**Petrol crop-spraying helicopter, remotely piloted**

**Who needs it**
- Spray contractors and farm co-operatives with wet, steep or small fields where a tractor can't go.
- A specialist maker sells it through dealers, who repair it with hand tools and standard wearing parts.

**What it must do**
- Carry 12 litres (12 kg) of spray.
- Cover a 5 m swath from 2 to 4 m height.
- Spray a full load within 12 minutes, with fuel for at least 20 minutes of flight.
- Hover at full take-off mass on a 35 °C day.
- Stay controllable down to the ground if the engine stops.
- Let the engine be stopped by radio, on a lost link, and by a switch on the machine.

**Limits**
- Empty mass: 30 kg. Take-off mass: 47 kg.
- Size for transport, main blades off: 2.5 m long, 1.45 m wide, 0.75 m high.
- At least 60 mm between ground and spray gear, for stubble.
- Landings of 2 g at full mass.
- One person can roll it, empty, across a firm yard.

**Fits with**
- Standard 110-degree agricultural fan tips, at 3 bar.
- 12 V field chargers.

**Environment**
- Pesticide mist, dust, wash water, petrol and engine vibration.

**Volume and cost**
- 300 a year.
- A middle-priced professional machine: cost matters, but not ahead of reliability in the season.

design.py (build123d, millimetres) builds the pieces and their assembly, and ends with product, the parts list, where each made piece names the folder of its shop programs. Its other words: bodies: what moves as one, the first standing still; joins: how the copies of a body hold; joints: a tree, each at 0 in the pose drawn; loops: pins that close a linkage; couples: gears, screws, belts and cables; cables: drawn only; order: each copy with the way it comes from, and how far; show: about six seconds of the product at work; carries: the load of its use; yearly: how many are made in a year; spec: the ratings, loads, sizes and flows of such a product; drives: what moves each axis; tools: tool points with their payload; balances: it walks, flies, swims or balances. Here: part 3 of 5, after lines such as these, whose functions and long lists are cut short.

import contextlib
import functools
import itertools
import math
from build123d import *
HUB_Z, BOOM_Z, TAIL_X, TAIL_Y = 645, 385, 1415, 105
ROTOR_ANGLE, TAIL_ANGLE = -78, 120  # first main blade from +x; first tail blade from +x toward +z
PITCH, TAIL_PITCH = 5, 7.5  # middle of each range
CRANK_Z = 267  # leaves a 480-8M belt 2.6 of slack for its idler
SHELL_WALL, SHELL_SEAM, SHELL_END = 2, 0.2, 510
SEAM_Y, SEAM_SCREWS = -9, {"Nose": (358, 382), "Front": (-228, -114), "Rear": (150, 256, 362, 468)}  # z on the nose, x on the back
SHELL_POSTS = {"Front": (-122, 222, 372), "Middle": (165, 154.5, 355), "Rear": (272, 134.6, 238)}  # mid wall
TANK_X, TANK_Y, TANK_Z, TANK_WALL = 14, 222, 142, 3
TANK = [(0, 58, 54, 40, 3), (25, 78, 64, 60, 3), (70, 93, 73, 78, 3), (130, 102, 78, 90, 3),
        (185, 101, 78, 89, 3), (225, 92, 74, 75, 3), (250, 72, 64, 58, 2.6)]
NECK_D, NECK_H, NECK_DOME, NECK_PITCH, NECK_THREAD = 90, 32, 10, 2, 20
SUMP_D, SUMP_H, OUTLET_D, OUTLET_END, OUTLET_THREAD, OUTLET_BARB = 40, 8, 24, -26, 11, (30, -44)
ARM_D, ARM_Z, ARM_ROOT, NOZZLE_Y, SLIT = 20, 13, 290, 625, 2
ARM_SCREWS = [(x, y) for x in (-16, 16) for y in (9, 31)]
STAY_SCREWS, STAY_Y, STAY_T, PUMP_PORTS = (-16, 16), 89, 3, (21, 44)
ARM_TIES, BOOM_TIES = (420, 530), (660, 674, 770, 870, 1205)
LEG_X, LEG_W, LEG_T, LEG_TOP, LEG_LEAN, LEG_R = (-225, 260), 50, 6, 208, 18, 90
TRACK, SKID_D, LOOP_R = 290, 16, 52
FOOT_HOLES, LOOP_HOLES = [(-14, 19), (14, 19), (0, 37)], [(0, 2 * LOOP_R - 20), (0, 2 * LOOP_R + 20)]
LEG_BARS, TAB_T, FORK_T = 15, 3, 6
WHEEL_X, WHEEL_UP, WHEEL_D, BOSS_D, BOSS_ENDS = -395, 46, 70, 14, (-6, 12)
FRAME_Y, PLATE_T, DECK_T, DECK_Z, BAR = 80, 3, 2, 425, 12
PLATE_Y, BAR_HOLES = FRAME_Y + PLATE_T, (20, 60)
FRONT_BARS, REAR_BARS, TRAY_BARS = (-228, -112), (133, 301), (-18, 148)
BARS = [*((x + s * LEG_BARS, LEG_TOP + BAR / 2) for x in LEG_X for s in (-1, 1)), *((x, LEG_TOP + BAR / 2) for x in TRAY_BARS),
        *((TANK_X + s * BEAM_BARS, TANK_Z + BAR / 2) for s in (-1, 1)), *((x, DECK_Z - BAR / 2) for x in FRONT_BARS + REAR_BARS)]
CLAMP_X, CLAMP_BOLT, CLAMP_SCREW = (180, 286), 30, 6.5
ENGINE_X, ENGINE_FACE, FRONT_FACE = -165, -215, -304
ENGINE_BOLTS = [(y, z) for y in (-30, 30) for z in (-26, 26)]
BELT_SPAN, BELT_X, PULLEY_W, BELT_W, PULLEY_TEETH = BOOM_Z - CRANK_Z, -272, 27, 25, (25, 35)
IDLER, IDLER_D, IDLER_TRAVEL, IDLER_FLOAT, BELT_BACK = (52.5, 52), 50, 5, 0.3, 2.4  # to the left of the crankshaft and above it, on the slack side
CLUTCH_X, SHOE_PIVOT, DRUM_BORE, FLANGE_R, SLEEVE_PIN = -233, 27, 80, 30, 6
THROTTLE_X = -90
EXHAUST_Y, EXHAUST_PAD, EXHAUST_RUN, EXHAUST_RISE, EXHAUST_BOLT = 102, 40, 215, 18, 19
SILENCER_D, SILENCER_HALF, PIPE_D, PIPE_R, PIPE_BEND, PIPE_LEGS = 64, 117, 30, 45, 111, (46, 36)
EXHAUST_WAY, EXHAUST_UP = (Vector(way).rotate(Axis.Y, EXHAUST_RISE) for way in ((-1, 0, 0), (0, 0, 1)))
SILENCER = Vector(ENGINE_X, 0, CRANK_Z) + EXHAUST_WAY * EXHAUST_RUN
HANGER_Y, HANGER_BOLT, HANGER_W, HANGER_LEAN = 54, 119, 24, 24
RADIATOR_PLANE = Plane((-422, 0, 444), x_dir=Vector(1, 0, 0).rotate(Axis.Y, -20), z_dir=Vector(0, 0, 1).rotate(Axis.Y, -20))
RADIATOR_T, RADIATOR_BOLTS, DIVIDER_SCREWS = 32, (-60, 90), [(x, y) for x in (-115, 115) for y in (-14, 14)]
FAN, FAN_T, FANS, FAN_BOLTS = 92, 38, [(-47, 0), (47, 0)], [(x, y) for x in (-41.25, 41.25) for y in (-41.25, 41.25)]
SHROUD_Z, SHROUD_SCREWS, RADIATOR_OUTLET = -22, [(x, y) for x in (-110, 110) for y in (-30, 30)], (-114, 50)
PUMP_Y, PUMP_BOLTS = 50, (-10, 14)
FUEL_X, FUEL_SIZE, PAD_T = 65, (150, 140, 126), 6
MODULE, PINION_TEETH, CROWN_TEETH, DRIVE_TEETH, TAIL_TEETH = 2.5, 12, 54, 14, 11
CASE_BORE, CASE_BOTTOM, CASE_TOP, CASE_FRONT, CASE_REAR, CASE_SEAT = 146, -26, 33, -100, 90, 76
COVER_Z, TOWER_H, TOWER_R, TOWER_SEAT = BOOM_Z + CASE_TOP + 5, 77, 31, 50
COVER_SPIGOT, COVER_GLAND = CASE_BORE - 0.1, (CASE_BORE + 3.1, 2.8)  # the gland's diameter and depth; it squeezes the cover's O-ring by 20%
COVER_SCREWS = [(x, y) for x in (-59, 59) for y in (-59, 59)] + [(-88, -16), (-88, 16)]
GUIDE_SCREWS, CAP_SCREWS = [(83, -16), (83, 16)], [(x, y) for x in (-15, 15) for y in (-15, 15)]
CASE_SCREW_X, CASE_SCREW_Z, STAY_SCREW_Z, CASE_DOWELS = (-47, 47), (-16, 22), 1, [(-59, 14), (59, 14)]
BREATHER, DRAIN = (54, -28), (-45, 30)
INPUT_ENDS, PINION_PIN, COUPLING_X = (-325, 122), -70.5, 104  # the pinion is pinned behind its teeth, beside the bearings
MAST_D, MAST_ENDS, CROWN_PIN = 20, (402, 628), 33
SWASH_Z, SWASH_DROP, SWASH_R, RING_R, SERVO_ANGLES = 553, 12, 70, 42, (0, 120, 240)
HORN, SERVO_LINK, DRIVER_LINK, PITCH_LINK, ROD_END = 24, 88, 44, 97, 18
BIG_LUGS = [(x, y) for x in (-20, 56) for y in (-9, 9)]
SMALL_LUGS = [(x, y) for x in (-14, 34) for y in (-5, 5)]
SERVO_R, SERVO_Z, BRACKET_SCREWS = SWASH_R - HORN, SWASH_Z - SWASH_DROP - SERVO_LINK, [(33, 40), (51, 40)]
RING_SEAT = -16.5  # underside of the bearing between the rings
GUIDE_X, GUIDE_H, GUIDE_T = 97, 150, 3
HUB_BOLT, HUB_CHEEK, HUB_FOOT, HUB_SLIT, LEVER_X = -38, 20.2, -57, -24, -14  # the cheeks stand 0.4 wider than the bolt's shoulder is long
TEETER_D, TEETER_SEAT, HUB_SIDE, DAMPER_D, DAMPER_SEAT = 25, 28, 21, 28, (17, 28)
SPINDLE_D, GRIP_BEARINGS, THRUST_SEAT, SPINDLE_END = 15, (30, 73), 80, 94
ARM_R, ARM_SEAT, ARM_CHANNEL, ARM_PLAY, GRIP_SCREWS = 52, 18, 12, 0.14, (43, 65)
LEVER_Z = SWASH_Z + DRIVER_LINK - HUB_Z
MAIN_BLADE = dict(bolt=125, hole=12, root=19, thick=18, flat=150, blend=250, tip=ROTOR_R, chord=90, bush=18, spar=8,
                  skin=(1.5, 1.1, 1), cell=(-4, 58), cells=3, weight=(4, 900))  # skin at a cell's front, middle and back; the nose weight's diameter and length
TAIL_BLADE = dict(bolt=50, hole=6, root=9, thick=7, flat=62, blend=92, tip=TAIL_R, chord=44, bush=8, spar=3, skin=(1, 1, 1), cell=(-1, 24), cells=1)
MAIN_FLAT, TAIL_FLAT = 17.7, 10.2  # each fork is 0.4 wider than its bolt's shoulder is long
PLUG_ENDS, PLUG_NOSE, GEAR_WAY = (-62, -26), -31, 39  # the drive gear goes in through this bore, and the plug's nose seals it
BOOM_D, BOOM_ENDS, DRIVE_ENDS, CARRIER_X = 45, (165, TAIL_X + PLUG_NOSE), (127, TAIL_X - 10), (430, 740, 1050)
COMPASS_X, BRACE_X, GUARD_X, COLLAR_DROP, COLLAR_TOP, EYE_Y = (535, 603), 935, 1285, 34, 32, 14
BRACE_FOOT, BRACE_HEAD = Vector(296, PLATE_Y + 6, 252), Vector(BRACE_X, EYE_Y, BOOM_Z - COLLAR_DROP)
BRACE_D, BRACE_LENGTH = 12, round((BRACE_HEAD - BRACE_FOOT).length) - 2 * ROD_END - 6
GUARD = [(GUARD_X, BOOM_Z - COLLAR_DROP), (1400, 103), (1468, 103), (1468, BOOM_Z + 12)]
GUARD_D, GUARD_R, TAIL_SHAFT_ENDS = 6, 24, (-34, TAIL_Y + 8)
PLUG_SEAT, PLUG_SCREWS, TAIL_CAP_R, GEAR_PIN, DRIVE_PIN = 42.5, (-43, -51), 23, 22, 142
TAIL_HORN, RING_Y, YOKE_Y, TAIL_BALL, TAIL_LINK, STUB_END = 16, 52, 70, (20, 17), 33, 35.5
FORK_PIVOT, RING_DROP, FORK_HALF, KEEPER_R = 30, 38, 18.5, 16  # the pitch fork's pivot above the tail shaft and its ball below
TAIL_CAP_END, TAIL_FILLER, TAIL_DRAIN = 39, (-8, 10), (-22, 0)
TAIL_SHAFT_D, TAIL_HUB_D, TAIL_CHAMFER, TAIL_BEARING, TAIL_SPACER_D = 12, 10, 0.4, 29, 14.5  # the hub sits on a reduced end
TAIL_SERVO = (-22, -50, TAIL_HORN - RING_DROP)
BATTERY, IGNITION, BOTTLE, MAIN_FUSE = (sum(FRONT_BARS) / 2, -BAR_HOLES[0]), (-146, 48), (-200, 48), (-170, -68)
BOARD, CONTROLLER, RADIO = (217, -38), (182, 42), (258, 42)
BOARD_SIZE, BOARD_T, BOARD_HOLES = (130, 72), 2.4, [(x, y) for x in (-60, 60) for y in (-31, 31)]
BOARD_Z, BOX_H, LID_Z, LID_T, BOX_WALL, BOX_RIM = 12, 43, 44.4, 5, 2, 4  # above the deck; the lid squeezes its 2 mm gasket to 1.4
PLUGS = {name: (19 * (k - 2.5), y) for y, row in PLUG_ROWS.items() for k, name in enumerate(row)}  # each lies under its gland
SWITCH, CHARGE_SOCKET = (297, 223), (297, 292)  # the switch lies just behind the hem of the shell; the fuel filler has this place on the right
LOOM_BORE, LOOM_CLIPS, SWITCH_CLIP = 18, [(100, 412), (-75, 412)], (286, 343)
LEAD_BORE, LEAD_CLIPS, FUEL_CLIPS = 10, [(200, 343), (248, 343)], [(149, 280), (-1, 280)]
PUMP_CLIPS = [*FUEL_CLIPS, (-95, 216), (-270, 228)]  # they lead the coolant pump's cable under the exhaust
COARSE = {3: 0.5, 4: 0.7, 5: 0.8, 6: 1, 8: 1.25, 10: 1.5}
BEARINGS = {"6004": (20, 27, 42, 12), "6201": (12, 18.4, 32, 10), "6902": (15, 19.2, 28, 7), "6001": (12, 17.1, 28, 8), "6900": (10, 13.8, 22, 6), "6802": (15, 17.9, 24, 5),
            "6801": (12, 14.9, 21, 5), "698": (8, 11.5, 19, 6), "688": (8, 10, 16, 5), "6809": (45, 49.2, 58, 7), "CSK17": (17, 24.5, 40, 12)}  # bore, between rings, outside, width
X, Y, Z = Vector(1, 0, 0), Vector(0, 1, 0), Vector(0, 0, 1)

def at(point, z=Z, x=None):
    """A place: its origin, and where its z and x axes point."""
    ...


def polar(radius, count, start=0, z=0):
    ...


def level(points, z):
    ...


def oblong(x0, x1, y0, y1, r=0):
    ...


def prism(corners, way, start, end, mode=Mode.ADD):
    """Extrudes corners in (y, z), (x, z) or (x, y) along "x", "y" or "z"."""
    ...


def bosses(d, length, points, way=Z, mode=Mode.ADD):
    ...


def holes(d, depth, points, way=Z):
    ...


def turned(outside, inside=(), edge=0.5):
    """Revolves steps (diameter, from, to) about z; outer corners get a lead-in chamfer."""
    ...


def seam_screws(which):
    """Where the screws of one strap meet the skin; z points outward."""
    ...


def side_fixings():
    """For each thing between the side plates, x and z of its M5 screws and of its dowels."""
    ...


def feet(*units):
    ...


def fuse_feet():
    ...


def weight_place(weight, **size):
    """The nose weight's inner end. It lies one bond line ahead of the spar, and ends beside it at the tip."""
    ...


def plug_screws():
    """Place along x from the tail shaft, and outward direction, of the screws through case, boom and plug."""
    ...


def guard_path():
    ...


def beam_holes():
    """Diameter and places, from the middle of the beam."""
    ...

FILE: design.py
def make_nozzle_body():
    """Clamps round the arm, which lies along y."""
    with BuildPart() as body:
        bosses(30, 22, [(0, -11, 0)], Y)
        prism(oblong(-7, 7, -9, 9, 2), "z", 10, 25)
        bosses(20, 48, [(0, 0, -12)], -Z)
        bosses(28, 26, [(0, 4, -34)], Y)  # anti-drip valve
        bosses(9, 30, [(0, 0, -34)], -Y)
        holes(ARM_D, 22, [(0, -11, 0)], Y)
        holes(5, 32, [(0, -30, -34)], Y)
        holes(6, 30, [(0, 0, -60)])
    return body.part


def make_nozzle_cap():
    with BuildPart() as cap:
        turned([(12, -84, -74), (27, -74, -52)], [(1.2, -84, -80), (6, -80, -60), (20, -60, -52)], 0)
        for s in (-1, 1):
            prism(oblong(s * 15 - 3, s * 15 + 3, -2, 2), "z", -72, -56)
    return cap.part


def make_tube_plug():
    with BuildPart() as plug:
        turned([(ARM_D - 1.92, -10, 0), (ARM_D, 0, 3)], edge=0.8)
    return plug.part


def make_grommet():
    """One half; a pair meets in the shell's wall."""
    with BuildPart() as grommet:
        turned([(9.9, 0, 1.8), (12.6, 1.8, 4)], [(7, 0, 4)], 0)
    return grommet.part


# ======== Where each copy goes, in the order of assembly
# Every screw, rod end and plain nut goes in with locking compound.
PLACES, BODIES, JOINS, ORDER, JOINTS, LOOPS = {}, {"frame": []}, [], [[]], [], []
FRAMES = [(Location(), "frame")]
GEARBOX, TAIL = Pos(0, 0, BOOM_Z), Pos(TAIL_X, 0, BOOM_Z)
ROTOR = Pos(0, 0, HUB_Z) * Rot(0, 0, ROTOR_ANGLE)
TAIL_ROTOR = TAIL * at((0, 0, 0), Y, X.rotate(Axis.Y, -TAIL_ANGLE))


def spot(point, place=None):
    return [round(v, 3) for v in ((place or FRAMES[-1][0]) * Pos(Vector(point))).position]


def heading(way):
    return [round(v, 5) for v in (FRAMES[-1][0] * Pos(Vector(way))).position - FRAMES[-1][0].position]


@contextlib.contextmanager
def on(place=Location(), body=None):
    """What follows is measured from this place, and belongs to this body."""
    FRAMES.append((FRAMES[-1][0] * place, body or FRAMES[-1][1]))
    yield
    FRAMES.pop()


def put(copies, *moves):
    """One step of the order; the moves lead from the copies' place outward."""
    if isinstance(moves[0], str):
        how = {"in_place": moves[0]}
    elif len(moves) > 1:
        how = {"path": [heading(move) for move in moves]}
    else:
        how = {"from": heading(moves[0].normalized()), "travel": round(moves[0].length)}
    ORDER[-1].append({"put": copies, **how})


@contextlib.contextmanager
def group(name, *moves):
    ORDER.append([])
    yield
    ORDER[-2].append({"group": name, "steps": ORDER[-1]})
    ORDER.pop()
    put(["@" + name], *moves)


def copy(piece, place, body=None, **joins):
    PLACES.setdefault(piece, []).append(FRAMES[-1][0] * place)
    name = f"{piece}-{len(PLACES[piece])}"
    BODIES.setdefault(body or FRAMES[-1][1], []).append(name)
    JOINS.extend([name, other, how] for how, other in joins.items())
    return name


def fit(piece, place, *moves, body=None, **joins):
    name = copy(piece, place, body, **joins)
    put([name], *moves)
    return name


def fasten(piece, points, way, body=None, travel=0):
    """Screws, nuts or washers that bear at these points and come from that way."""
    length = piece.rpartition("x")[2]
    names = [copy(piece, at(p, way), body) for p in points]
    put(names, Vector(way).normalized() * (travel or (int(length) + 4 if length.isdigit() else 14)))
    return names


def bearing(size, place, move, inner, outer):
    """inner and outer: each ring's body, and the copy that it is pressed on or into."""
    # Inner rings at their shaft's nominal size are pushed on with retaining compound, and stand as pressed
    names = [copy(f"Bearing {size} {which}", place, body, **({"press": host} if host else {})) for which, (body, host) in (("inner", inner), ("outer", outer))]
    put(names, move)
    return names


def pin(d, length, centre, way, host):
    fit(f"Pin {d}x{length}", at(Vector(centre) - way * length / 2, way), way * (length + 4), press=host)


def joint(name, kind, parent, child, point, axis, **more):
    JOINTS.append({"name": name, "type": kind, "on": parent, "moves": child, "at": spot(point), "axis": heading(axis), **more})


def race(inner, outer, z, size):
    LOOPS.extend({"between": [inner, outer], "at": spot((0, 0, z + face)), "axis": heading(Z)} for face in (0, BEARINGS[size][3]))


def ball_end(link, body, centre, axis):
    """The first link to reach a ring that stands still carries it; any other closes a loop."""
    if any(j["moves"] == body for j in JOINTS):
        LOOPS.append({"between": [link, body], "type": "ball", "at": spot(centre), "axis": heading(axis)})
    else:
        joint(body, "ball", link, body, centre, axis)


def rod_end(centre, toward, axis, body):
    """Screws into its link; the ball belongs to the body that it is bolted to."""
    way = (Vector(toward) - centre).normalized()
    put([copy("Rod end", at(centre, axis - way * axis.dot(way), way)), copy("Rod end ball", at(centre, axis), body)], -way * 14)


def ball_link(name, rod, first, second, *moves):
    """A rod with two rod ends. Each end: centre, side of its screw's head, body, screw."""
    with on(body=name), group(name, *moves):
        fit(rod, at(first[0], second[0] - first[0]), Z * 20)
        for end, other in ((first, second), (second, first)):
            rod_end(end[0], other[0], end[1], end[2])
    for centre, side, body, screw in (first, second):
        if screw:
            fasten(screw, [centre + side * 6], side, body)
    joint(name, "ball", first[2], name, first[0], (second[0] - first[0]).normalized())
    ball_end(name, second[2], *second[:2])


def hinged_link(name, piece, first, second, *moves):
    """A link that swings on a shoulder screw and ends in a rod end."""
    (pivot, axis, parent), (centre, side, body, screw) = first, second
    with on(body=name), group(name, *moves):
        fit(piece, at(pivot, axis, centre - pivot), Z * 20)
        rod_end(centre, pivot, side, body)
    fasten("Link pivot", [pivot - axis * 4], axis, parent, 20)
    fasten(screw, [centre + side * 6], side, body)
    joint(name, "hinge", parent, name, pivot, axis)
    ball_end(name, body, centre, side)


def fit_blade(name, piece, size, move):
    """The halves are bonded round bush, spar and any nose weight with epoxy; each pair of blades is then matched in mass and balance."""
    with group(name, move), on(at((0, 0, 0), -Y, Z)):
        lower = fit(f"{piece} underside", Location(), Z * 20)
        bush = fit(f"{piece} bush", Pos(size["bolt"], 0, -size["thick"] / 2), Z * 20, glue=lower)
        spar = fit(f"{piece} spar", Location(), Z * 20, glue=lower)
        weights = [fit(f"{piece} weight", Pos(weight_place(**size)), Z * 20, glue=lower)] if "weight" in size else []
        upper = fit(piece, Location(), Z * 20, glue=lower)
        JOINS.extend([inside, upper, "glue"] for inside in (bush, spar, *weights))

def fit_gear_case():
    with on(GEARBOX):
        case = fit("Gear case", Location(), Z * 20)
        fasten("Drain plug", level([DRAIN], CASE_BOTTOM), -Z)
        for x, way in ((-CASE_SEAT, -X), (-CASE_SEAT - 10, -X), (CASE_SEAT, X)):
            bearing("6201", at((x, 0, 0), way), way * 30, ("input", "Input shaft-1"), ("frame", case))
        with on(body="input"):
            pinion = fit("Pinion", at((0, 0, 0), -X, Y), X * 5, Z * 60)
            fit("Input shaft", at((0, 0, 0), X, Y), -X * 230)
            pin(4, 20, (PINION_PIN, 0, 0), Z, pinion)
        for x, way in ((CASE_FRONT, -X), (CASE_REAR, X)):
            with on(at((x, 0, 0), way)), group("front cap" if x < 0 else "rear cap", Z * 240):
                cap = fit("Seal cap", Location(), Z * 20)
                fit("Lip seal", Location(), Z * 12, press=cap)
                fit("Cap O-ring", Pos(0, 0, -2), -Z * 8)
            fasten("Screw M4x14", [Vector(x, y, z) + way * 7 for y, z in CAP_SCREWS], way)
        with on(body="input"):
            pin(4, 20, (COUPLING_X + 9, 0, 0), Z, fit("Coupling", at((COUPLING_X, 0, 0), X, Y), X * 25))
        fit("Cover O-ring", Pos(0, 0, CASE_TOP - COVER_GLAND[1] / 2), Z * 10)
        joint("input shaft", "hinge", "frame", "input", (0, 0, 0), -X)


def fit_mast_and_servos():
    with group("cover", Z * 30):
        fit("Case cover", Pos(0, 0, COVER_Z), Z * 20)
        with on(Pos(0, 0, COVER_Z)), group("tower", Z * 20):
            tower = fit("Mast tower", Location(), Z * 20)
            fit("Tower O-ring", Pos(0, 0, -2), -Z * 8)
        fasten("Screw M4x10", polar(TOWER_R, 6, 30, COVER_Z + 5), Z)
        for angle in SERVO_ANGLES:
            with on(Rot(0, 0, angle)):
                fit("Servo bracket", Pos(0, 0, COVER_Z), Z * 100)
                fasten("Screw M4x10", level(BRACKET_SCREWS, COVER_Z + 6), Z, travel=100)
        for z, way in ((6, -Z), (TOWER_H - 12, Z)):
            bearing("6004", Pos(0, 0, COVER_Z + z), way * 35, ("rotor", "Mast-1"), ("frame", tower))
        with on(body="rotor"), group("mast", -Z * 230):
            fit("Mast", Rot(0, 0, ROTOR_ANGLE), Z * 20)
            with on(GEARBOX * Rot(0, 0, 180 / CROWN_TEETH)):
                pin(6, 32, (0, 0, CROWN_PIN), X, fit("Crown gear", Location(), -Z * 35))
        with on(Pos(0, 0, COVER_Z + TOWER_H), "rotor"):
            fit("Mast collar", Location(), Z * 140)
            fasten("Set screw", [(MAST_D / 2 + 6, 0, 5.5)], X)
    fasten("Screw M4x12", level(COVER_SCREWS, COVER_Z), Z)
    for k, angle in enumerate(SERVO_ANGLES, 1):
        with on(Rot(0, 0, angle) * at((SERVO_R, 14, SERVO_Z), -Y, Z)):
            put([copy("Swash servo", Location()), copy("Swash horn", Rot(0, 0, -90), f"horn {k}")], Z * 50, X * 220)
            fasten("Screw M4x12", level(BIG_LUGS, -8), Z)
            joint(f"servo {k}", "hinge", "frame", f"horn {k}", (0, 0, 0), Z, range=[-42, 42])
    fasten("Breather", level([BREATHER], COVER_Z), Z)
    joint("main rotor", "hinge", "frame", "rotor", (0, 0, COVER_Z + 40), -Z)


def fit_swashplate():
    with on(Pos(0, 0, SWASH_Z)), group("swashplate", Z * 110):
        fixed = fit("Fixed ring", Location(), Z * 20, body="fixed ring")
        bearing("6809", Pos(0, 0, RING_SEAT), -Z * 12, ("turning ring", "Turning ring-1"), ("fixed ring", fixed))
        with on(Rot(0, 0, ROTOR_ANGLE), "turning ring"):
            turning = fit("Turning ring", Location(), Z * 20)
            fit("Circlip", Pos(0, 0, RING_SEAT - 1.8), -Z * 8)
            put([copy("Swash socket", Location(), press=turning), copy("Swash ball", Location(), "swash ball")], Z * 20)
            fasten("Washer M4", polar(21, 2, 45, 6), Z)
            fasten("Button screw M4x6", polar(21, 2, 45, 6.8), Z)
        fasten("Washer M4", polar(32.5, 3, z=RING_SEAT), -Z, "fixed ring")
        fasten("Button screw M4x8", polar(32.5, 3, z=RING_SEAT - 0.8), -Z, "fixed ring")
        joint("collective", "slide", "rotor", "swash ball", (0, 0, 0), Z)
        joint("cyclic", "ball", "swash ball", "turning ring", (0, 0, 0), Z)
        race("turning ring", "fixed ring", RING_SEAT, "6809")
    z = SWASH_Z - SWASH_DROP
    for k, angle in enumerate(SERVO_ANGLES, 1):
        with on(Rot(0, 0, angle)):
            ball_link(f"servo link {k}", "Servo rod", (Vector(SWASH_R, 0, SERVO_Z), -Y, f"horn {k}", "Screw M4x16"),
                      (Vector(SWASH_R, 0, z), X, "fixed ring", "Screw M4x20" if angle else None), X * 60)
    fit("Swash guide", Pos(0, 0, COVER_Z), X * 40)
    fasten("Screw M4x16", level(GUIDE_SCREWS, COVER_Z + GUIDE_T), Z)
    fit("Guide roller", at((SWASH_R + 8.5, 0, z), X), X * 35, body="guide roller")
    fasten("Guide pin", [(SWASH_R + 6, 0, z)], X, "fixed ring", 60)
    joint("guide roller", "turn-slide", "fixed ring", "guide roller", (GUIDE_X, 0, z), X)
    LOOPS.append({"between": ["frame", "guide roller"], "type": "slot", "at": [GUIDE_X + GUIDE_T / 2, 0, z], "axis": [1, 0, 0], "along": [0, 0, 1]})


def dowel(member, host, *sides):
    for s in sides:
        put([copy("Dowel", at((x, s * PLATE_Y, z), -s * Y), press=host) for x, z in side_fixings()[member][1]], s * Y * 14)


def screw_to_plate(points, s=-1):
    fasten("Button screw M5x12", [(x, s * PLATE_Y, z) for x, z in points], s * Y)


def fit_engine():
    forward = at((0, 0, CRANK_Z), -X, -Y)  # z forward, y up
    with on(forward * Pos(0, BELT_SPAN, -BELT_X), "input"):
        with group("freewheel", Z * 60):
            pulley = fit("Input pulley", Location(), Z * 20)
            bearing("CSK17", Location(), -Z * 15, ("input", "Sprag sleeve-1"), ("input", pulley))
            fit("Sprag spacer", Pos(0, 0, 12), Z * 25)
            bearing("CSK17", Pos(0, 0, PULLEY_W - 12), Z * 15, ("input", "Sprag sleeve-1"), ("input", pulley))
            sleeve = fit("Sprag sleeve", Location(), -Z * 32)
            for z, way in ((0, -Z), (PULLEY_W, Z)):
                fit("Pulley flange", at((0, 0, z), way), way * 10)
                fasten("Button screw M3x8", polar(FLANGE_R, 3, z=z + 1.5 * way.Z), way)
        pin(4, 20, (0, 0, -SLEEVE_PIN), Y, sleeve)
        fit("Pulley spacer", Pos(0, 0, PULLEY_W), Z * 35)
    with group("engine", Y * 300):
        dowel("mount", fit("Engine mount", forward * Pos(0, 0, -ENGINE_FACE), Z * 20), -1, 1)
        put([copy("Engine", Pos(ENGINE_X, 0, CRANK_Z)), copy("Crankshaft", forward * Pos(0, 0, -CLUTCH_X), "crank"),
             copy("Throttle lever", at((THROTTLE_X, -47.5, CRANK_Z), -Y, -X), "throttle")], X * 60)
        fasten("Screw M6x20", [(ENGINE_FACE - 10, y, CRANK_Z + z) for y, z in ENGINE_BOLTS], -X)
        with on(forward * Pos(0, 0, -CLUTCH_X), "crank"):
            fit("Key 5x14", at((4.5, 0, 2)), X * 10)
            fit("Clutch hub", Location(), Z * 45)
            fit("Crank nut", Pos(0, 0, 19), Z * 20)
            for k in range(3):
                with on(Rot(0, 0, 120 * k) * Pos(0, 0, 6.2)), group(f"shoe {k + 1}", Z * 40):
                    shoe = fit("Clutch shoe", Location(), Z * 20)
                    fit("Clutch lining", Location(), (X + Y) * 10, glue=shoe)
            fit("Garter spring", Pos(0, 0, 19), Z * 20)
            fasten("Shoulder screw", polar(SHOE_PIVOT, 3, z=6), Z, travel=30)
        with on(forward * Pos(0, 0, -BELT_X), "crank"), group("drum", Z * 40):
            drum = fit("Clutch drum", Location(), Z * 20)
            bearing("6900", Pos(0, 0, -10), -Z * 35, ("crank", "Crankshaft-1"), ("crank", drum))
            fit("Key 4x16", at((3.5, 0, 10)), X * 10)
            fit("Engine pulley", Location(), Z * 50)
            fit("Pulley spacer", Pos(0, 0, PULLEY_W), Z * 20)
            _, drum_ring = bearing("6201", Pos(0, 0, BELT_X - FRONT_FACE), Z * 15, ("crank", drum), ("frame", None))  # pressed on with the drum on an anvil
    screw_to_plate(side_fixings()["mount"][0])
    fit("Belt", forward * Pos(0, 0, 1 - BELT_X), "wound")  # hung over the flanged pulley, then slid slack onto the plain one
    with on(forward * Pos(0, 0, -FRONT_FACE)), group("front bulkhead", Z * 30):
        wall = fit("Front bulkhead", Location(), Z * 20, glue=drum_ring)  # anaerobic retaining compound
        bearing("6201", Pos(0, BELT_SPAN), -Z * 15, ("input", "Input shaft-1"), ("frame", wall))
        fit("Speed sensor", Pos(FLANGE_R, BELT_SPAN, 29), Z * 20)
        fasten("Sensor nut", [(FLANGE_R, BELT_SPAN, 12)], Z, travel=25)
        with on(Pos(*IDLER, FRONT_FACE - BELT_X)):  # slid in until each span pulls 300 N, then clamped
            with group("idler", -Z * 20):
                roller = fit("Idler roller", Location(), Z * 20, body="idler")
                for z, way in ((0, -Z), (PULLEY_W - 8, Z)):
                    bearing("6001", Pos(0, 0, z), way * 12, ("frame", None), ("idler", roller))
                fit("Idler axle", Location(), Z * 32)
            front = BELT_X - FRONT_FACE + 12
            fasten("Washer M8", [(0, 0, front)], Z)
            fasten("Bolt M8x60", [(0, 0, front + 1.6)], Z)
            fasten("Washer M8", [(0, 0, -IDLER_FLOAT)], -Z, travel=20)
            fasten("Lock nut M8", [(0, 0, -IDLER_FLOAT - 1.6)], -Z, travel=20)
            joint("idler", "hinge", "frame", "idler", (0, 0, PULLEY_W / 2), Z)
    dowel("bulkhead", wall, -1, 1)
    screw_to_plate(side_fixings()["bulkhead"][0])
    with on(at((FRONT_FACE - 10, 0, BOOM_Z), -X, Z), "input"):
        fit("Input collar", Location(), Z * 20)
        fasten("Set screw", [(12, 0, 5.5)], X)
    joint("crankshaft", "hinge", "frame", "crank", (ENGINE_FACE, 0, CRANK_Z), -X)


def fit_throttle():
    with on(at((THROTTLE_X, 7.5 - PLATE_Y, CRANK_Z + SERVO_LINK), Y, -X)):
        put([copy("Small servo", Location()), copy("Small horn", Location(), "throttle horn")], -Z * 30)
        fasten("Screw M3x6", level(SMALL_LUGS, -10), -Z)
        joint("throttle", "hinge", "frame", "throttle horn", (0, 0, 0), Z, range=[-37.5, 37.5])
    ball = Vector(THROTTLE_X - HORN, 21.5 - PLATE_Y, CRANK_Z)
    joint("throttle spindle", "hinge", "frame", "throttle", (THROTTLE_X, -44, CRANK_Z), Y)
    ball_link("throttle link", "Servo rod", (ball + Z * SERVO_LINK, Y, "throttle horn", "Screw M4x16"), (ball, -Y, "throttle", "Screw M4x16"), Z * 200)


def fit_side_plate(s):
    with group("right plate" if s > 0 else "left plate", s * Y * 140):
        fit("Side plate", at((0, PLATE_Y if s > 0 else -FRAME_Y, 0), -Y), Z * 20)
        for which, (x, _, z) in SHELL_POSTS.items():
            fit(f"{which} post", at((x, s * PLATE_Y, z), s * Y), s * Y * 10)
            fasten("Screw M4x12", [(x, s * FRAME_Y, z)], -s * Y)
        if s > 0:
            with on(at((THROTTLE_X, FRAME_Y, CRANK_Z + SERVO_LINK), -Y, -X)):
                fit("Regulator", Location(), Z * 20)
                fasten("Screw M3x6", level(SMALL_LUGS, 2.5), Z, travel=35)


def fit_frame():
    """Each member is screwed to the left plate as it goes in. Dowels, pressed into gear case, engine mount and bulkhead, bring these in line."""
    dowel("case", "Gear case-1", -1, 1)
    fit_side_plate(-1)
    screw_to_plate(side_fixings()["case"][0])
    fit_engine()
    fit_throttle()
    for x, z in BARS:  # the gripper holds each bar's flats level while its screw is tightened
        fit("Cross bar", Pos(x, 0, z), Y * 200)
        screw_to_plate([(x, z)])
    for x, s in itertools.product(CLAMP_X, (-1, 1)):
        fit("Boom clamp", at((x, 0, BOOM_Z), X, s * Y), Y * 200)
        screw_to_plate([(x, BOOM_Z + s * CLAMP_SCREW)])
    fit_side_plate(1)
    screw_to_plate([p for screws, _ in side_fixings().values() for p in screws], 1)
    for s in (-1, 1):
        fit("Stay block", Pos(0, s * STAY_Y, BOOM_Z + STAY_SCREW_Z), s * Y * 20)
        fasten("Screw M5x25", [(x, s * (PLATE_Y + BAR), BOOM_Z + STAY_SCREW_Z) for x in CASE_SCREW_X], s * Y)


def fit_landing_gear():
    for s, side, turn in ((-1, "left", 180), (1, "right", 0)):
        for x in LEG_X:
            with on(Pos(x, 0, 0) * Rot(0, 0, turn)):
                fit("Leg", Location(), -Z * 30)
                fasten("Screw M5x16", [(t * LEG_BARS, y, LEG_TOP - LEG_T) for t in (-1, 1) for y in BAR_HOLES], -Z)
        lean = at((0, s * TRACK, SKID_D / 2), -Y.rotate(Axis.X, s * LEG_LEAN))
        axle, inboard = Vector(spot((WHEEL_X, WHEEL_UP), lean)), s * Z
        with group(f"{side} skid", s * Y * 30):  # TIG welded
            with on(lean):
                skid = fit("Skid", Location(), Z * 20)
                put([copy(tab, at(X * x + inboard * SKID_D / 2, inboard, s * X), weld=skid) for x in LEG_X for tab in ("Foot tab", "Loop tab")], inboard * 10)
                fork = fit("Wheel fork", Pos(WHEEL_X, WHEEL_UP), -X * 30, weld=skid)
            fit("Axle boss", at(axle, s * Y), s * Y * 20, weld=fork)
        with on(lean):
            bolts = [Vector(x + u, v) + inboard * SKID_D / 2 for x in LEG_X for u, v in FOOT_HOLES + LOOP_HOLES]
            fasten("Button screw M4x16", bolts, -inboard)
            fasten("Lock nut M4", [p + inboard * (TAB_T + LEG_T) for p in bolts], inboard)
        with on(at(axle + s * Y * BOSS_ENDS[1], s * Y)):
            fit("Wheel", Pos(0, 0, 0.2), Z * 20, body=f"{side} wheel")
            fasten("Shoulder screw", [(0, 0, 0)], Z, travel=30)
            joint(f"{side} wheel", "hinge", "frame", f"{side} wheel", (0, 0, 8), Z)


def deck_screws(bars, z):
    fasten("Button screw M5x10", [(x, s * BAR_HOLES[1], z + DECK_T) for x in bars for s in (-1, 1)], Z)


def fit_engine_services():
    tray = LEG_TOP + BAR
    fit("Fuel tray", Pos(0, 0, tray), Z * 24, X * 350)
    deck_screws(TRAY_BARS, tray)
    pad = fit("Damping pad", Pos(FUEL_X, 0, tray + DECK_T), Z * 24, X * 350, glue="Fuel tray-1")
    with on(at((FUEL_X, 0, tray + DECK_T + PAD_T + FUEL_SIZE[2] / 2), X, Z)), group("fuel tank", Z * 330):
        tank = fit("Fuel tank", Location(), Z * 20)
        fit("Fuel stopper", Pos(0, 0, FUEL_SIZE[0] / 2 + 22), Z * 20, press=tank)
    JOINS.append([fit("Tank strap", Pos(FUEL_X, 0, tray + DECK_T), "tied", tie=tank), "Fuel tray-1", "tie"])
    fit("Coolant pump", Pos(FRONT_FACE - 12, PUMP_Y, CRANK_Z), -X * 30)
    fasten("Screw M5x12", [(FRONT_FACE - 16, PUMP_Y - 28, CRANK_Z + z) for z in PUMP_BOLTS], -X)
    exhaust = at((ENGINE_X, 0, CRANK_Z), EXHAUST_WAY, Y)
    with on(exhaust):
        fasten("Exhaust gasket", polar(EXHAUST_Y, 2, z=EXHAUST_PAD), Z)  # 1.2 thick as sold, and drawn as its screws squeeze it
        with group("exhaust", Z * 10, Z.rotate(Axis.X, -EXHAUST_RISE - 4) * 400):  # TIG welded
            can = fit("Silencer", at((0, 0, EXHAUST_RUN), X, Z), Z * 20)
            with on(exhaust.inverse()):
                fit("Tail pipe", at(SILENCER - X * 8, -Y, -X), -X * 40, weld=can)
                put([copy("Silencer stay", Pos(0, s * HANGER_Y, 0), weld=can) for s in (-1, 1)], X * 20)
            for s in (-1, 1):
                header = fit("Header", Pos(s * EXHAUST_Y, 0, EXHAUST_PAD + 2), -Z * 20, weld=can)
                fit("Exhaust flange", Pos(s * EXHAUST_Y, 0, EXHAUST_PAD + 1), -Z * 10, weld=header)
                fit("Silencer end", at((s * SILENCER_HALF, 0, EXHAUST_RUN), s * X), s * X * 10, weld=can)
            fit("Lagging", at((0, 0, EXHAUST_RUN), X, Z), "wound")
        for s in (-1, 1):
            put([copy("Screw M5x12", Pos(s * EXHAUST_Y, t * EXHAUST_BOLT, EXHAUST_PAD + 4)) for t in (-1, 1)], Z * 20, s * X * 160)
    fasten("Screw M5x12", [(FRONT_FACE - 13, s * HANGER_Y, CRANK_Z + HANGER_BOLT) for s in (-1, 1)], -X)
    with on(RADIATOR_PLANE.location):
        with group("radiator", Z * 110):
            shroud, bolts = SHROUD_Z - DECK_T, [(x + u, y + v) for x, y in FANS for u, v in FAN_BOLTS]
            fit("Fan plate", Pos(0, 0, shroud), Z * 20)
            put([copy("Fan", Pos(x, y, shroud - FAN_T)) for x, y in FANS], -Z * 20)
            fasten("Screw M4x50", level(bolts, SHROUD_Z), Z)
            fasten("Lock nut M4", level(bolts, shroud - FAN_T), -Z)
            fit("Radiator", Location(), Z * 30)
            fasten("Screw M4x10", level(SHROUD_SCREWS, shroud), -Z)
        for s in (-1, 1):
            fasten("Button screw M5x12", [(x, s * PLATE_Y) for x in RADIATOR_BOLTS], s * Y)


def fit_boom():
    with on(at((0, 0, BOOM_Z), X, Y)):  # z aft, y up
        with group("boom", Z * 170):
            boom = fit("Boom", at((0, 0, 0), Y, Z), Y * 20)
            for x in (*COMPASS_X, BRACE_X, GUARD_X):
                fit("Boom collar", Pos(0, 0, x), Z * (TAIL_X - x), clamp=boom)
        with on(body="input"), group("drive shaft", Z * 1280):
            drive = fit("Drive shaft", Location(), Y * 20)
            pin(3, 20, (0, 0, DRIVE_PIN), X, drive)
            for k, x in enumerate(CARRIER_X, 1):
                with on(Pos(0, 0, x), "frame"), group(f"carrier {k}", Z * (TAIL_X - x)):
                    carrier = fit("Bearing carrier", Location(), Z * 20)
                    bearing("698", Location(), Z * 15, ("input", drive), ("frame", carrier))
                    fit("Carrier O-ring", Pos(0, 0, 3), Z * 10, press=boom)  # it grips the boom by its 17% squeeze
            with on(Pos(0, 0, TAIL_X)):
                start, end = PLUG_ENDS
                fit("Drive collar", at((0, 0, start), -Z), Z * 70)
                fasten("Set screw", [(10, 0, start - 5.5)], X)
                with group("plug", Z * 60):
                    plug = fit("Boom plug", Location(), Z * 20, body="frame")
                    fit("Tail lip seal", Pos(0, 0, end - 12.5), Z * 20, body="frame", press=plug)
                    fit("Plug O-ring", Pos(0, 0, end - 2.5), Z * 8, body="frame")
                    for z, way in ((start, -Z), (end - 7, Z)):
                        bearing("698", Pos(0, 0, z), way * 12, ("input", drive), ("frame", plug))
                pin(3, 16, (0, 0, -GEAR_PIN), X, fit("Drive gear", at((0, 0, 0), -Z), Z * 25))
    JOINS.extend([f"Boom clamp-{k}", boom, "clamp"] for k in range(1, 5))
    bolts = [(x, s * CLAMP_BOLT) for x in CLAMP_X for s in (-1, 1)]
    fasten("Screw M5x65", level(bolts, BOOM_Z + 29), Z)
    fasten("Lock nut M5", level(bolts, BOOM_Z - 29), -Z)


def fit_tail_case():
    with on(TAIL):
        with group("tail case", X * 50):
            fit("Tail case", Location(), Z * 20)
            with on(TAIL.inverse() * TAIL_ROTOR, "tail rotor"), group("tail shaft", Z * 70):
                fit("Tail shaft", Location(), Z * 20)
                with on(Rot(0, 0, TAIL_ANGLE)):
                    pin(3, 16, (0, 0, -GEAR_PIN), X, fit("Tail gear", at((0, 0, 0), -Z), -Z * 30))
                fit("Tail spacer", at((0, 0, TAIL_BEARING), -Z), Z * 130)
            for s, side in ((-1, "left"), (1, "right")):
                with on(at((0, 0, 0), s * Y)):
                    with group(f"{side} tail cap", Z * 100):
                        cap = fit("Tail cap", Location(), Z * 20)
                        bearing("6801", Pos(0, 0, TAIL_BEARING), -Z * 15, ("tail rotor", "Tail shaft-1"), ("frame", cap))
                        if s > 0:
                            fit("Tail shaft seal", at((0, 0, TAIL_CAP_END), -Z), Z * 10, press=cap)
                        fit("Tail cap O-ring", Pos(0, 0, 24), -Z * 8)
            with on(at((0, 0, 0), -Y)):  # last, so that an anvil backs the shaft while the right cap is pressed on
                fit("End cover", at((0, 0, TAIL_CAP_END), -Z), Z * 10, press="Tail cap-1")
            fit("Fork bracket", Location(), Z * 20)
            screws = [Vector(p.X, 0, p.Y) for p in polar(TAIL_CAP_R, 4, 45)]
            for screw, points, y in (("Screw M3x10", screws, -30), ("Screw M3x10", screws[2:], 30), ("Screw M3x14", screws[:2], 34)):
                fasten(screw, [p + Y * y for p in points], Y * y)
            fasten("Drain plug", level([TAIL_DRAIN], -26), -Z)
            fasten("Breather", level([TAIL_FILLER], 26), Z)
        fit("Tail servo bracket", Location(), -Y * 20)
        for x, way in plug_screws():
            fasten("Screw M4x16" if way.Y else "Screw M4x12", [X * x + way * (30 if way.Y else 26)], way)
        with on(at(TAIL_SERVO, X, Z)):
            put([copy("Small servo", Location()), copy("Tail horn", Rot(0, 0, 180), "tail horn")], Z * 130)
            fasten("Screw M3x14", level(SMALL_LUGS, -16), -Z)
            fasten("Lock nut M3", level(SMALL_LUGS, -7.5), Z, travel=6)
            joint("tail servo", "hinge", "frame", "tail horn", (0, 0, 0), Z, range=[-46, 46])
        joint("tail rotor", "hinge", "frame", "tail rotor", (0, 0, 0), Y)


def fit_tail_rotor():
    blade_frame = Pos(0, 0, TAIL_Y) * Rot(-TAIL_PITCH, 0, 0)
    ball = (blade_frame * Pos(*TAIL_BALL)).position
    lag = math.degrees(math.atan2(ball.Y, ball.X) - math.asin(TAIL_BALL[1] / math.hypot(ball.X, ball.Y)))  # the links stand in the planes of their balls
    with on(TAIL_ROTOR):
        with on(Rot(0, 0, lag), "pitch sleeve"), group("slider", Z * 80):
            sleeve = fit("Pitch sleeve", Location(), Z * 20)
            with on(Pos(0, 0, RING_Y) * Rot(0, 0, TAIL_ANGLE - lag), "pitch ring"), group("pitch ring", Z * 45):
                held = fit("Pitch ring", Location(), Z * 20)
                bearing("6802", Pos(0, 0, -4), -Z * 12, ("pitch sleeve", sleeve), ("pitch ring", held))
                fit("Bearing keeper", Pos(0, 0, -5), -Z * 10)
                fasten("Button screw M3x8", polar(KEEPER_R, 2, 90, -5), -Z)
            fit("Pitch yoke", Pos(0, 0, YOKE_Y), Z * 35, press=sleeve)
        joint("tail slider", "turn-slide", "tail rotor", "pitch sleeve", (0, 0, RING_Y), Z)
        race("pitch sleeve", "pitch ring", RING_Y - 4, "6802")
        with on(body="tail rotor"):
            hub = fit("Tail hub", at((0, 0, TAIL_Y), X, Z), Z * 25)
            pin(3, 16, (0, 0, TAIL_Y), Y, hub)
        for k in (1, 2):
            name = f"tail blade {k}"
            with on(Rot(0, 0, 180 * (k - 1))):
                with on(blade_frame * at((0, 0, 0), X, Y), name):
                    with group(f"tail grip {k}", Z * 30):
                        grip = fit("Tail grip", Location(), Z * 20)
                        for z, way in ((10, -Z * 10), (25, Z * 40)):
                            bearing("688", Pos(0, 0, z), way, ("tail rotor", None), (name, grip))
                    fit("Tail thrust shim", Pos(0, 0, 30), Z * 35)
                    put([copy("Tail thrust housing race", Pos(0, 0, 30.5)), copy("Tail thrust shaft race", Pos(0, 0, 32), "tail rotor")], Z * 35)
                    fasten("Washer M5", [(0, 0, STUB_END)], Z, "tail rotor", 30)
                    fasten("Button screw M5x10", [(0, 0, STUB_END + 1)], Z, "tail rotor", 40)
                    fit_blade(f"bonded {name}", "Tail blade", TAIL_BLADE, Z * 25)
                    fasten("Tail blade bolt", [(0, TAIL_FLAT - 20, TAIL_BLADE["bolt"])], Y, travel=35)
                    fasten("Lock nut M5", [(0, -TAIL_FLAT, TAIL_BLADE["bolt"])], -Y)
                    joint(f"tail pitch {k}", "hinge", "tail rotor", name, (0, 0, 20), -Z)
                side = Y.rotate(Axis.Z, lag)
                pivot = Vector(*TAIL_BALL, YOKE_Y).rotate(Axis.Z, lag)
                hinged_link(f"tail link {k}", "Tail link", (pivot, side, "pitch sleeve"), (ball, Y.rotate(Axis.X, -TAIL_PITCH), name, "Screw M4x16"), Y * 15)
    with on(TAIL):
        fit("Pitch fork", Pos(0, RING_Y, 0), -Z * 80, body="pitch fork")
        for (z, body), s in itertools.product(((FORK_PIVOT, "frame"), (0, "pitch ring")), (-1, 1)):
            fasten("Link pivot", [(s * FORK_HALF, RING_Y, z)], s * X, body, 20)
        joint("pitch fork", "hinge", "frame", "pitch fork", (0, RING_Y, FORK_PIVOT), X)
        joint("pitch ring", "turn-slide", "pitch fork", "pitch ring", (0, RING_Y, 0), Z, about=heading(X))
        hinged_link("tail pushrod", "Tail pushrod", (Vector(-10, TAIL_SERVO[1], -RING_DROP), X, "tail horn"),
                    (Vector(-10, RING_Y, -RING_DROP), -X, "pitch fork", "Screw M4x20"), -Z * 30)


def fit_braces_and_guard():
    for s, side in ((-1, "left"), (1, "right")):
        foot, head = (Vector(p.X, s * p.Y, p.Z) for p in (BRACE_FOOT, BRACE_HEAD))
        along = (head - foot).normalized()
        with group(f"{side} brace", s * Y * 20):
            start = foot + along * (ROD_END + 3)
            tube = fit("Brace", at(start, along), Z * 20)
            for end, eye, way in ((start, foot, along), (start + along * BRACE_LENGTH, head, -along)):
                fit("Brace plug", at(end - way * 3, way), -way * 25, glue=tube)
                rod_end(eye, end, Y, "frame")
        fasten("Screw M4x20", [foot + s * Y * 6], s * Y)
        fasten("Lock nut M4", [(foot.X, s * FRAME_Y, foot.Z)], -s * Y)
    z, lug = BRACE_HEAD.Z, EYE_Y - 6
    with group("guard", -Z * 40):
        guard = fit("Tail guard", Location(), Z * 20)
        fit("Guard sleeve", Pos(GUARD[-1][0], -EYE_Y, 140), Z * 270, glue=guard)
        rod_end(Vector(GUARD_X, -EYE_Y, z), guard_path()[0], Y, "frame")
    fasten("Set screw", [(GUARD[-1][0], -EYE_Y - GUARD_D / 2 - 6, BOOM_Z)], -Y)
    for x, left, right, screw in (*((x, lug, lug, "Screw M4x25") for x in COMPASS_X), (BRACE_X, lug + 12, lug + 12, "Screw M4x50"), (GUARD_X, lug + 12, lug, "Screw M4x35")):
        fasten(screw, [(x, -left, z)], -Y)
        fasten("Lock nut M4", [(x, right, z)], Y)


def fit_head():
    drop = SWASH_Z - HUB_Z
    with on(ROTOR, "rotor"):
        with group("hub", Z * 50):
            hub = fit("Rotor hub", Location(), Z * 20, clamp="Mast-1")
            for s in (-1, 1):
                fit("Teeter bush", at((0, s * HUB_SIDE, 0), -s * Y), s * Y * 15, press=hub)
                fit("Head damper", at((s * DAMPER_SEAT[0], 0, 0), s * X), s * X * 20)
        fasten("Hub bolt", [(HUB_CHEEK - 40, 0, HUB_BOLT)], X, travel=56)
        fasten("Washer M6", [(-HUB_CHEEK, 0, HUB_BOLT)], -X)
        fasten("Lock nut M6", [(-HUB_CHEEK - 1.6, 0, HUB_BOLT)], -X)
        fit("Teeter pin", at((0, 0, 0), Y), Y * 50)
        fit("Spindle", at((0, 0, 0), X), X * 130)
        for k in (1, 2):
            name = f"blade {k}"
            with on(Rot(0, 0, 180 * (k - 1))):
                with on(Rot(-PITCH, 0, 0) * at((0, 0, 0), X, -Y), name):
                    fit("Damper shim", Pos(0, 0, DAMPER_SEAT[1]), Z * 70, body="rotor")
                    with group(f"grip {k}", Z * 70):
                        grip = fit("Main grip", Location(), Z * 20)
                        bearing("6902", Pos(0, 0, GRIP_BEARINGS[0]), -Z * 12, ("rotor", None), (name, grip))
                        fit("Grip spacer", Pos(0, 0, GRIP_BEARINGS[0] + 7), Z * 110, body="rotor")
                        bearing("6902", Pos(0, 0, GRIP_BEARINGS[1]), Z * 75, ("rotor", None), (name, grip))
                        fit("Pitch arm", Location(), X * 10)
                        fasten("Screw M4x16", [(ARM_SEAT + 8, 0, z) for z in GRIP_SCREWS], X)
                    fit("Thrust shim", Pos(0, 0, THRUST_SEAT), Z * 70)
                    put([copy("Thrust housing race", Pos(0, 0, THRUST_SEAT + 3)), copy("Thrust shaft race", Pos(0, 0, THRUST_SEAT + 6.5), "rotor")], Z * 70)
                    fit("Spindle washer", Pos(0, 0, SPINDLE_END), Z * 55, body="rotor")
                    fasten("Screw M8x20", [(0, 0, SPINDLE_END + 3)], Z, "rotor", 70)
                    fit_blade(f"bonded {name}", "Main blade", MAIN_BLADE, Z * 45)
                    fasten("Blade bolt", [(0, 35 - MAIN_FLAT, MAIN_BLADE["bolt"])], -Y, travel=56)
                    fasten("Lock nut M10", [(0, MAIN_FLAT, MAIN_BLADE["bolt"])], Y, travel=30)
                    joint(f"blade pitch {k}", "hinge", "rotor", name, (0, 0, 50), -Z)
                lever = f"driver lever {k}"
                fit("Driver lever", Pos(LEVER_X, 0, LEVER_Z), Y * 30, body=lever)
                fasten("Link pivot", [(LEVER_X, 16, LEVER_Z)], Y, travel=20)
                joint(lever, "hinge", "rotor", lever, (LEVER_X, 20, LEVER_Z), Y)
                hinged_link(f"driver link {k}", "Driver link", (Vector(RING_R, 0, LEVER_Z), -Y, lever), (Vector(RING_R, 0, drop), X, "turning ring", "Screw M4x20"), X * 30)
        for k in (1, 2):
            with on(Rot(0, 0, 180 * (k - 1))):
                ball_link(f"pitch link {k}", "Pitch rod", (Vector(0, -RING_R, drop), -Y, "turning ring", "Screw M4x20"),
                          ((-Y * ARM_R).rotate(Axis.X, -PITCH), -Y.rotate(Axis.X, -PITCH), f"blade {k}", "Screw M4x20"), -Y * 12, Z * 120)

def fit_electrics():
    top = DECK_Z + DECK_T
    with group("front deck", Z * 100):
        fit("Front deck", Pos(0, 0, DECK_Z), Z * 20)
        put([copy("Ignition unit", Pos(*IGNITION, top)), copy("Header bottle", Pos(*BOTTLE, top)), copy("Main fuse", at((*MAIN_FUSE, top), Z, Y))], Z * 20)
        fasten("Screw M4x8", level(feet(IGNITION, BOTTLE) + fuse_feet(), DECK_Z), -Z)
    with group("rear deck", Z * 100):
        rear = fit("Rear deck", Pos(0, 0, DECK_Z), Z * 20)
        pad = fit("Damping pad", Pos(*CONTROLLER, top), Z * 20, glue=rear)
        put([copy("Flight controller", Pos(*CONTROLLER, top + PAD_T), glue=pad), copy("Radio", Pos(*RADIO, top))], Z * 20)
        fasten("Screw M4x8", level(feet(RADIO), DECK_Z), -Z)
        with on(Pos(*BOARD, top)):
            fit("Box gasket", Pos(0, 0, BOX_H), Z * 10, glue=fit("Board box", Location(), Z * 20))
            fasten("Board spacer", level(BOARD_HOLES, BOX_WALL), Z, travel=50)
            fasten("Button screw M3x8", level(BOARD_HOLES, -DECK_T), -Z)
            fit("Power board", Pos(0, 0, BOARD_Z), Z * 50)
            fasten("Lid pillar", level(BOARD_HOLES, BOARD_Z + BOARD_T), Z, travel=45)
            with on(Pos(0, 0, LID_Z)):
                with group("lid", Z * 20):  # it comes with the loom through its glands
                    fit("Box lid", Location(), Z * 20)
                    fasten("Cable gland", level(PLUGS.values(), LID_T), Z)
                fasten("Sealing washer", level(BOARD_HOLES, LID_T), Z)
                fasten("Screw M3x10", level(BOARD_HOLES, LID_T + 0.8), Z)
    deck_screws(FRONT_BARS + REAR_BARS, DECK_Z)
    fit("Battery", Pos(*BATTERY, top), Z * 100)
    fasten("Screw M5x16", [(x, BATTERY[1], top + 4) for x in FRONT_BARS], Z, travel=70)
    for piece, points, s, along in (("Loom clip", LOOM_CLIPS, -1, X), ("Loom clip", LOOM_CLIPS, 1, -X), ("Lead clip", LEAD_CLIPS, -1, Z),
                                    ("Lead clip", FUEL_CLIPS, 1, -X), ("Lead clip", PUMP_CLIPS, -1, X), ("Loom clip", [SWITCH_CLIP], -1, Z)):
        put([copy(piece, at((x, s * PLATE_Y, z), s * Y, along)) for x, z in points], s * Y * 20)
        fasten("Screw M3x6", [(x, s * (PLATE_Y + 2.5), z) for x, z in points], s * Y, travel=25)
    with on(at((SWITCH[0], PLATE_Y, SWITCH[1]), Y)):
        fit("Fuel filler", Location(), -Z * 25, X * 60)
        fasten("Panel nut", [(0, 0, 0)], Z, travel=20)
    with on(at((SWITCH[0], -PLATE_Y, SWITCH[1]), -Y)):
        fit("Stop switch", Location(), -Z * 35, X * 60)
        fasten("Panel nut", [(0, 0, 0)], Z, travel=30)
    with on(at((CHARGE_SOCKET[0], -PLATE_Y, CHARGE_SOCKET[1]), -Y)):  # its mouth is reached from behind, between the plates
        fit("Charge socket", Location(), -Z * 25, X * 60)
        fasten("Panel nut", [(0, 0, 0)], Z, travel=20)
    with on(Pos(0, 0, BOOM_Z + COLLAR_TOP)):
        fit("Compass", Pos(sum(COMPASS_X) / 2, 0), Z * 20)
        fasten("Screw M4x16", [(x, 0, 8) for x in COMPASS_X], Z, travel=45)
        fit("Antenna post", Pos(BRACE_X, 0), Z * 50)
        fit("Antenna", Pos(BRACE_X, 0, 32), Z * 50)


def fit_spray_gear():
    with on(Pos(TANK_X, 0, TANK_Z)):
        with group("spray beam", -Z * 70):
            fit("Spray beam", Location(), Z * 20)
            fit("Spray pump", Location(), Z * 20)
            fasten("Screw M4x8", level(feet((0, 0)), -DECK_T), -Z)
        fasten("Button screw M5x10", level(beam_holes()[0][1], -DECK_T), -Z)
    for turn in (180, 0):
        with on(Pos(TANK_X, 0, TANK_Z) * Rot(0, 0, turn)):
            clamp = fit("Arm clamp", Pos(0, ARM_ROOT), Z * 20)
            arm = fit("Spray arm", at((0, ARM_ROOT, ARM_Z), Y), Y * 50, clamp=clamp)
            fasten("Screw M4x35", [(x, ARM_ROOT + y, 2 * ARM_Z) for x, y in ARM_SCREWS], Z)
            fasten("Lock nut M4", [(x, ARM_ROOT + y, -DECK_T) for x, y in ARM_SCREWS], -Z)
            fit("Nozzle body", Pos(0, NOZZLE_Y, ARM_Z), Y * 40, clamp=arm)
            fit("Nozzle cap", Pos(0, NOZZLE_Y, ARM_Z), -Z * 20)
            fit("Arm plug", at((0, NOZZLE_Y + 14, ARM_Z), Y), Y * 15, press=arm)
            for y in ARM_TIES:
                fit("Arm tie", at((0, y, ARM_Z), Y, Z), "tied", tie=arm)
            with on(Pos(0, TANK_Y)):
                height = TANK[-1][0]
                fit("Spray tank", Location(), Z * 30, (Y + Z) * 200)
                fit("Outlet gasket", at((0, 0, OUTLET_END), -Z), -Z * 30)
                fit("Tank outlet", Location(), -Z * 30)
                fit("Neck stay", Pos(0, 0, height), Z * 40)
                for x in STAY_SCREWS:
                    fit("Screw M4x12", Pos(x, STAY_Y - TANK_Y, height + STAY_T), Z * 22, Vector(math.copysign(130, x), 200))
                fit("Tank cap", Pos(0, 0, height), Z * 40)


def fit_shell():
    for x in BOOM_TIES:
        fit("Boom tie", at((x, 0, BOOM_Z), -X, Y), "tied", tie="Boom-1")
    with on(RADIATOR_PLANE.location):
        fit("Intake divider", Pos(0, 0, RADIATOR_T / 2), Z * 30)
        fasten("Screw M4x10", level(DIVIDER_SCREWS, RADIATOR_T / 2 + 2.6), Z, travel=80)
    for s, side in ((1, "Right"), (-1, "Left")):
        posts = [Vector(x, s * y, z) for x, y, z in SHELL_POSTS.values()]
        with group(f"{side} shell".lower(), s * Y * 330):
            half = fit(f"{side} shell", Location(), Z * 20)
            for way in (Y, -Y):
                fasten("Grommet", posts, way, travel=8)
            for which in SEAM_SCREWS if s > 0 else ():
                with group(f"{which} strap".lower(), -Y * 40):
                    strap = fit(f"{which} strap", Location(), Z * 20)
                    for screw in seam_screws(which):
                        fit("Seam insert", screw.offset(-SHELL_WALL - 0.6).location, screw.z_dir * 10, press=strap)
                JOINS.append([strap, half, "glue"])
        fasten("Wide washer", [p + s * Y * 4 for p in posts], s * Y)
        fasten("Button screw M4x8", [p + s * Y * 5 for p in posts], s * Y)
    for screw in (screw for which in SEAM_SCREWS for screw in seam_screws(which)):
        with on(screw.location):
            fasten("Sealing washer", [(0, 0, 0)], Z)
            fasten("Seam screw", [(0, 0, 0.8)], Z)


for stage in (fit_gear_case, fit_mast_and_servos, fit_swashplate, fit_frame, fit_landing_gear, fit_engine_services, fit_boom, fit_tail_case,
              fit_tail_rotor, fit_braces_and_guard, fit_electrics, fit_spray_gear, fit_head, fit_shell):
    stage()


# ======== Pieces
ALLOY, DURAL, SHEET, STAINLESS = "aluminium 6061-T6", "aluminium 7075-T6", "aluminium 5052-H32", "stainless steel 304"
STEEL, CASE_STEEL, BLACK = "alloy steel 42CrMo4", "case-hardening steel 16MnCr5", "black anodised"
ENGINE = "water-cooled two-stroke flat twin petrol engine (motor) 120 cc 9.2 kW with carburettor, air filter, 400 W starter-generator and relay"
SWASH_BEARING = "dry-running polymer pivoting bearing KGLM-20, 20 x 35 x 16, with an E10 bore for a sliding shaft"
BIG_SERVO, SMALL_SERVO = "metal-geared servo 9 to 15 V 3 A 6 N m with horn", "metal-geared servo 9 to 15 V 1.5 A 2.5 N m with horn"


def made(name, material, finish="aluminium", **more):
    return {name: {"folder": name.lower().replace(" ", "_"), "material": material, "finish": finish, **more}}


def bought(name, finish, grams, **more):
    return {"bought": name, "finish": finish, "grams": grams, **more}


def thread(d, start, way, length, male=False, pitch=None):
    return {"male": male, "d": d, "pitch": pitch or COARSE[d], "from": spot(start), "to": spot(Vector(start) + way * length)}


HORN_THREAD, BUSH_THREAD, FOOT_THREADS = [thread(4, (HORN, 0, 8), -Z, 5)], [thread(12, (0, 0, -3), Z, 12, True, 1)], [thread(4, p, Z, 8) for p in feet((0, 0))]
ENGINE_THREADS = [*(thread(6, (ENGINE_FACE - ENGINE_X, y, z), X, 14) for y, z in ENGINE_BOLTS),
                  *(thread(5, EXHAUST_WAY * EXHAUST_PAD + Y * s * EXHAUST_Y + EXHAUST_UP * t * EXHAUST_BOLT, -EXHAUST_WAY, 12) for s in (-1, 1) for t in (-1, 1))]
RADIATOR_THREADS = [*(thread(5, (x, s * FRAME_Y, 0), -s * Y, 11) for x in RADIATOR_BOLTS for s in (-1, 1)),
                    *(thread(4, p, -Z, 9) for p in level(DIVIDER_SCREWS, RADIATOR_T / 2)), *(thread(4, p, Z, 9) for p in level(SHROUD_SCREWS, SHROUD_Z))]
PIECES = {
    **made("Right shell", "ASA", "white paint"),
    **made("Left shell", "ASA", "white paint"),
    **made("Nose strap", "PA12", "white plastic"),
    **made("Front strap", "PA12", "white plastic"),
    **made("Rear strap", "PA12", "white plastic"),
    **made("Intake divider", "PA6-GF30", "black plastic"),
    **made("Spray tank", "HDPE", "#e4dfc0 plastic", threads=[thread(NECK_D, (0, 0, TANK[-1][0] + NECK_H), -Z, NECK_THREAD + 2, True, NECK_PITCH),
                                                             thread(OUTLET_D, (0, 0, OUTLET_END), Z, OUTLET_THREAD, True, 1.5)]),
    **made("Fuel tank", "HDPE", "#e4dfc0 plastic"),
    **made("Side plate", ALLOY, BLACK),
    **made("Cross bar", DURAL),
    **made("Front deck", ALLOY, BLACK),
    **made("Rear deck", ALLOY, BLACK),
    **made("Fuel tray", ALLOY, BLACK),
    **made("Fan plate", ALLOY, BLACK),
    **made("Engine mount", ALLOY),
    **made("Front bulkhead", ALLOY, BLACK),
    **made("Boom clamp", ALLOY),
    **made("Front post", ALLOY),
    **made("Middle post", ALLOY),
    **made("Rear post", ALLOY),
    **made("Leg", DURAL, "black paint"),
    **made("Skid", "aluminium 6061-T4"),
    **made("Foot tab", ALLOY),
    **made("Loop tab", ALLOY),
    **made("Wheel fork", ALLOY),
    **made("Axle boss", ALLOY),
    **made("Wheel", "acetal (POM)", "#b8b6a4 plastic"),
    **made("Clutch hub", STEEL, "steel"),
    **made("Clutch shoe", DURAL),
    **made("Clutch drum", STEEL, "steel"),
    **made("Engine pulley", DURAL),
    **made("Input pulley", DURAL),
    **made("Pulley flange", ALLOY),
    **made("Pulley spacer", ALLOY),
    **made("Idler roller", DURAL),
    **made("Idler axle", STEEL, "steel"),
    **made("Sprag spacer", ALLOY),
    **made("Sprag sleeve", STEEL, "steel"),
    **made("Input collar", DURAL),
    **made("Mast collar", DURAL),
    **made("Drive collar", DURAL),
    **made("Silencer", STAINLESS, "black paint"),
    **made("Silencer end", STAINLESS, "black paint"),
    **made("Silencer stay", STAINLESS, "black paint"),
    **made("Header", STAINLESS, "black paint"),
    **made("Exhaust flange", STAINLESS, "black paint"),
    **made("Tail pipe", STAINLESS, "black paint"),
    **made("Pinion", CASE_STEEL, "steel"),
    **made("Crown gear", CASE_STEEL, "steel"),
    **made("Drive gear", CASE_STEEL, "steel"),
    **made("Tail gear", CASE_STEEL, "steel"),
    **made("Gear case", ALLOY),
    **made("Case cover", ALLOY),
    **made("Mast tower", ALLOY),
    **made("Seal cap", ALLOY),
    **made("Input shaft", STEEL, "chrome"),
    **made("Mast", STEEL, "chrome"),
    **made("Drive shaft", STEEL, "zinc steel"),
    **made("Tail shaft", STEEL, "chrome"),
    **made("Coupling", STEEL, "steel"),
    **made("Servo bracket", ALLOY),
    **made("Fixed ring", DURAL),
    **made("Turning ring", DURAL),
    **made("Guide roller", "brass C360", "brass"),
    **made("Swash guide", SHEET, BLACK),
    **made("Servo rod", DURAL),
    **made("Pitch rod", DURAL),
    **made("Driver link", DURAL),
    **made("Driver lever", DURAL),
    **made("Rotor hub", DURAL),
    **made("Teeter pin", DURAL),
    **made("Head damper", "rubber NBR", "black rubber"),
    **made("Spindle", STEEL, "chrome"),
    **made("Damper shim", "brass C360", "brass"),
    **made("Grip spacer", DURAL),
    **made("Thrust shim", STEEL, "steel"),
    **made("Spindle washer", STEEL, "steel"),
    **made("Main grip", DURAL),
    **made("Pitch arm", DURAL),
    **made("Main blade", "phenolic laminate", "#2c2c2c paint"),
    **made("Main blade underside", "phenolic laminate", "#2c2c2c paint"),
    **made("Main blade spar", STAINLESS, "steel"),
    **made("Main blade weight", "brass C360", "brass"),
    **made("Main blade bush", "stainless steel 303", "steel"),
    **made("Tail blade", "phenolic laminate", "#2c2c2c paint"),
    **made("Tail blade underside", "phenolic laminate", "#2c2c2c paint"),
    **made("Tail blade spar", STAINLESS, "steel"),
    **made("Tail blade bush", "stainless steel 303", "steel"),
    **made("Boom", ALLOY),
    **made("Bearing carrier", "acetal (POM)", "black plastic"),
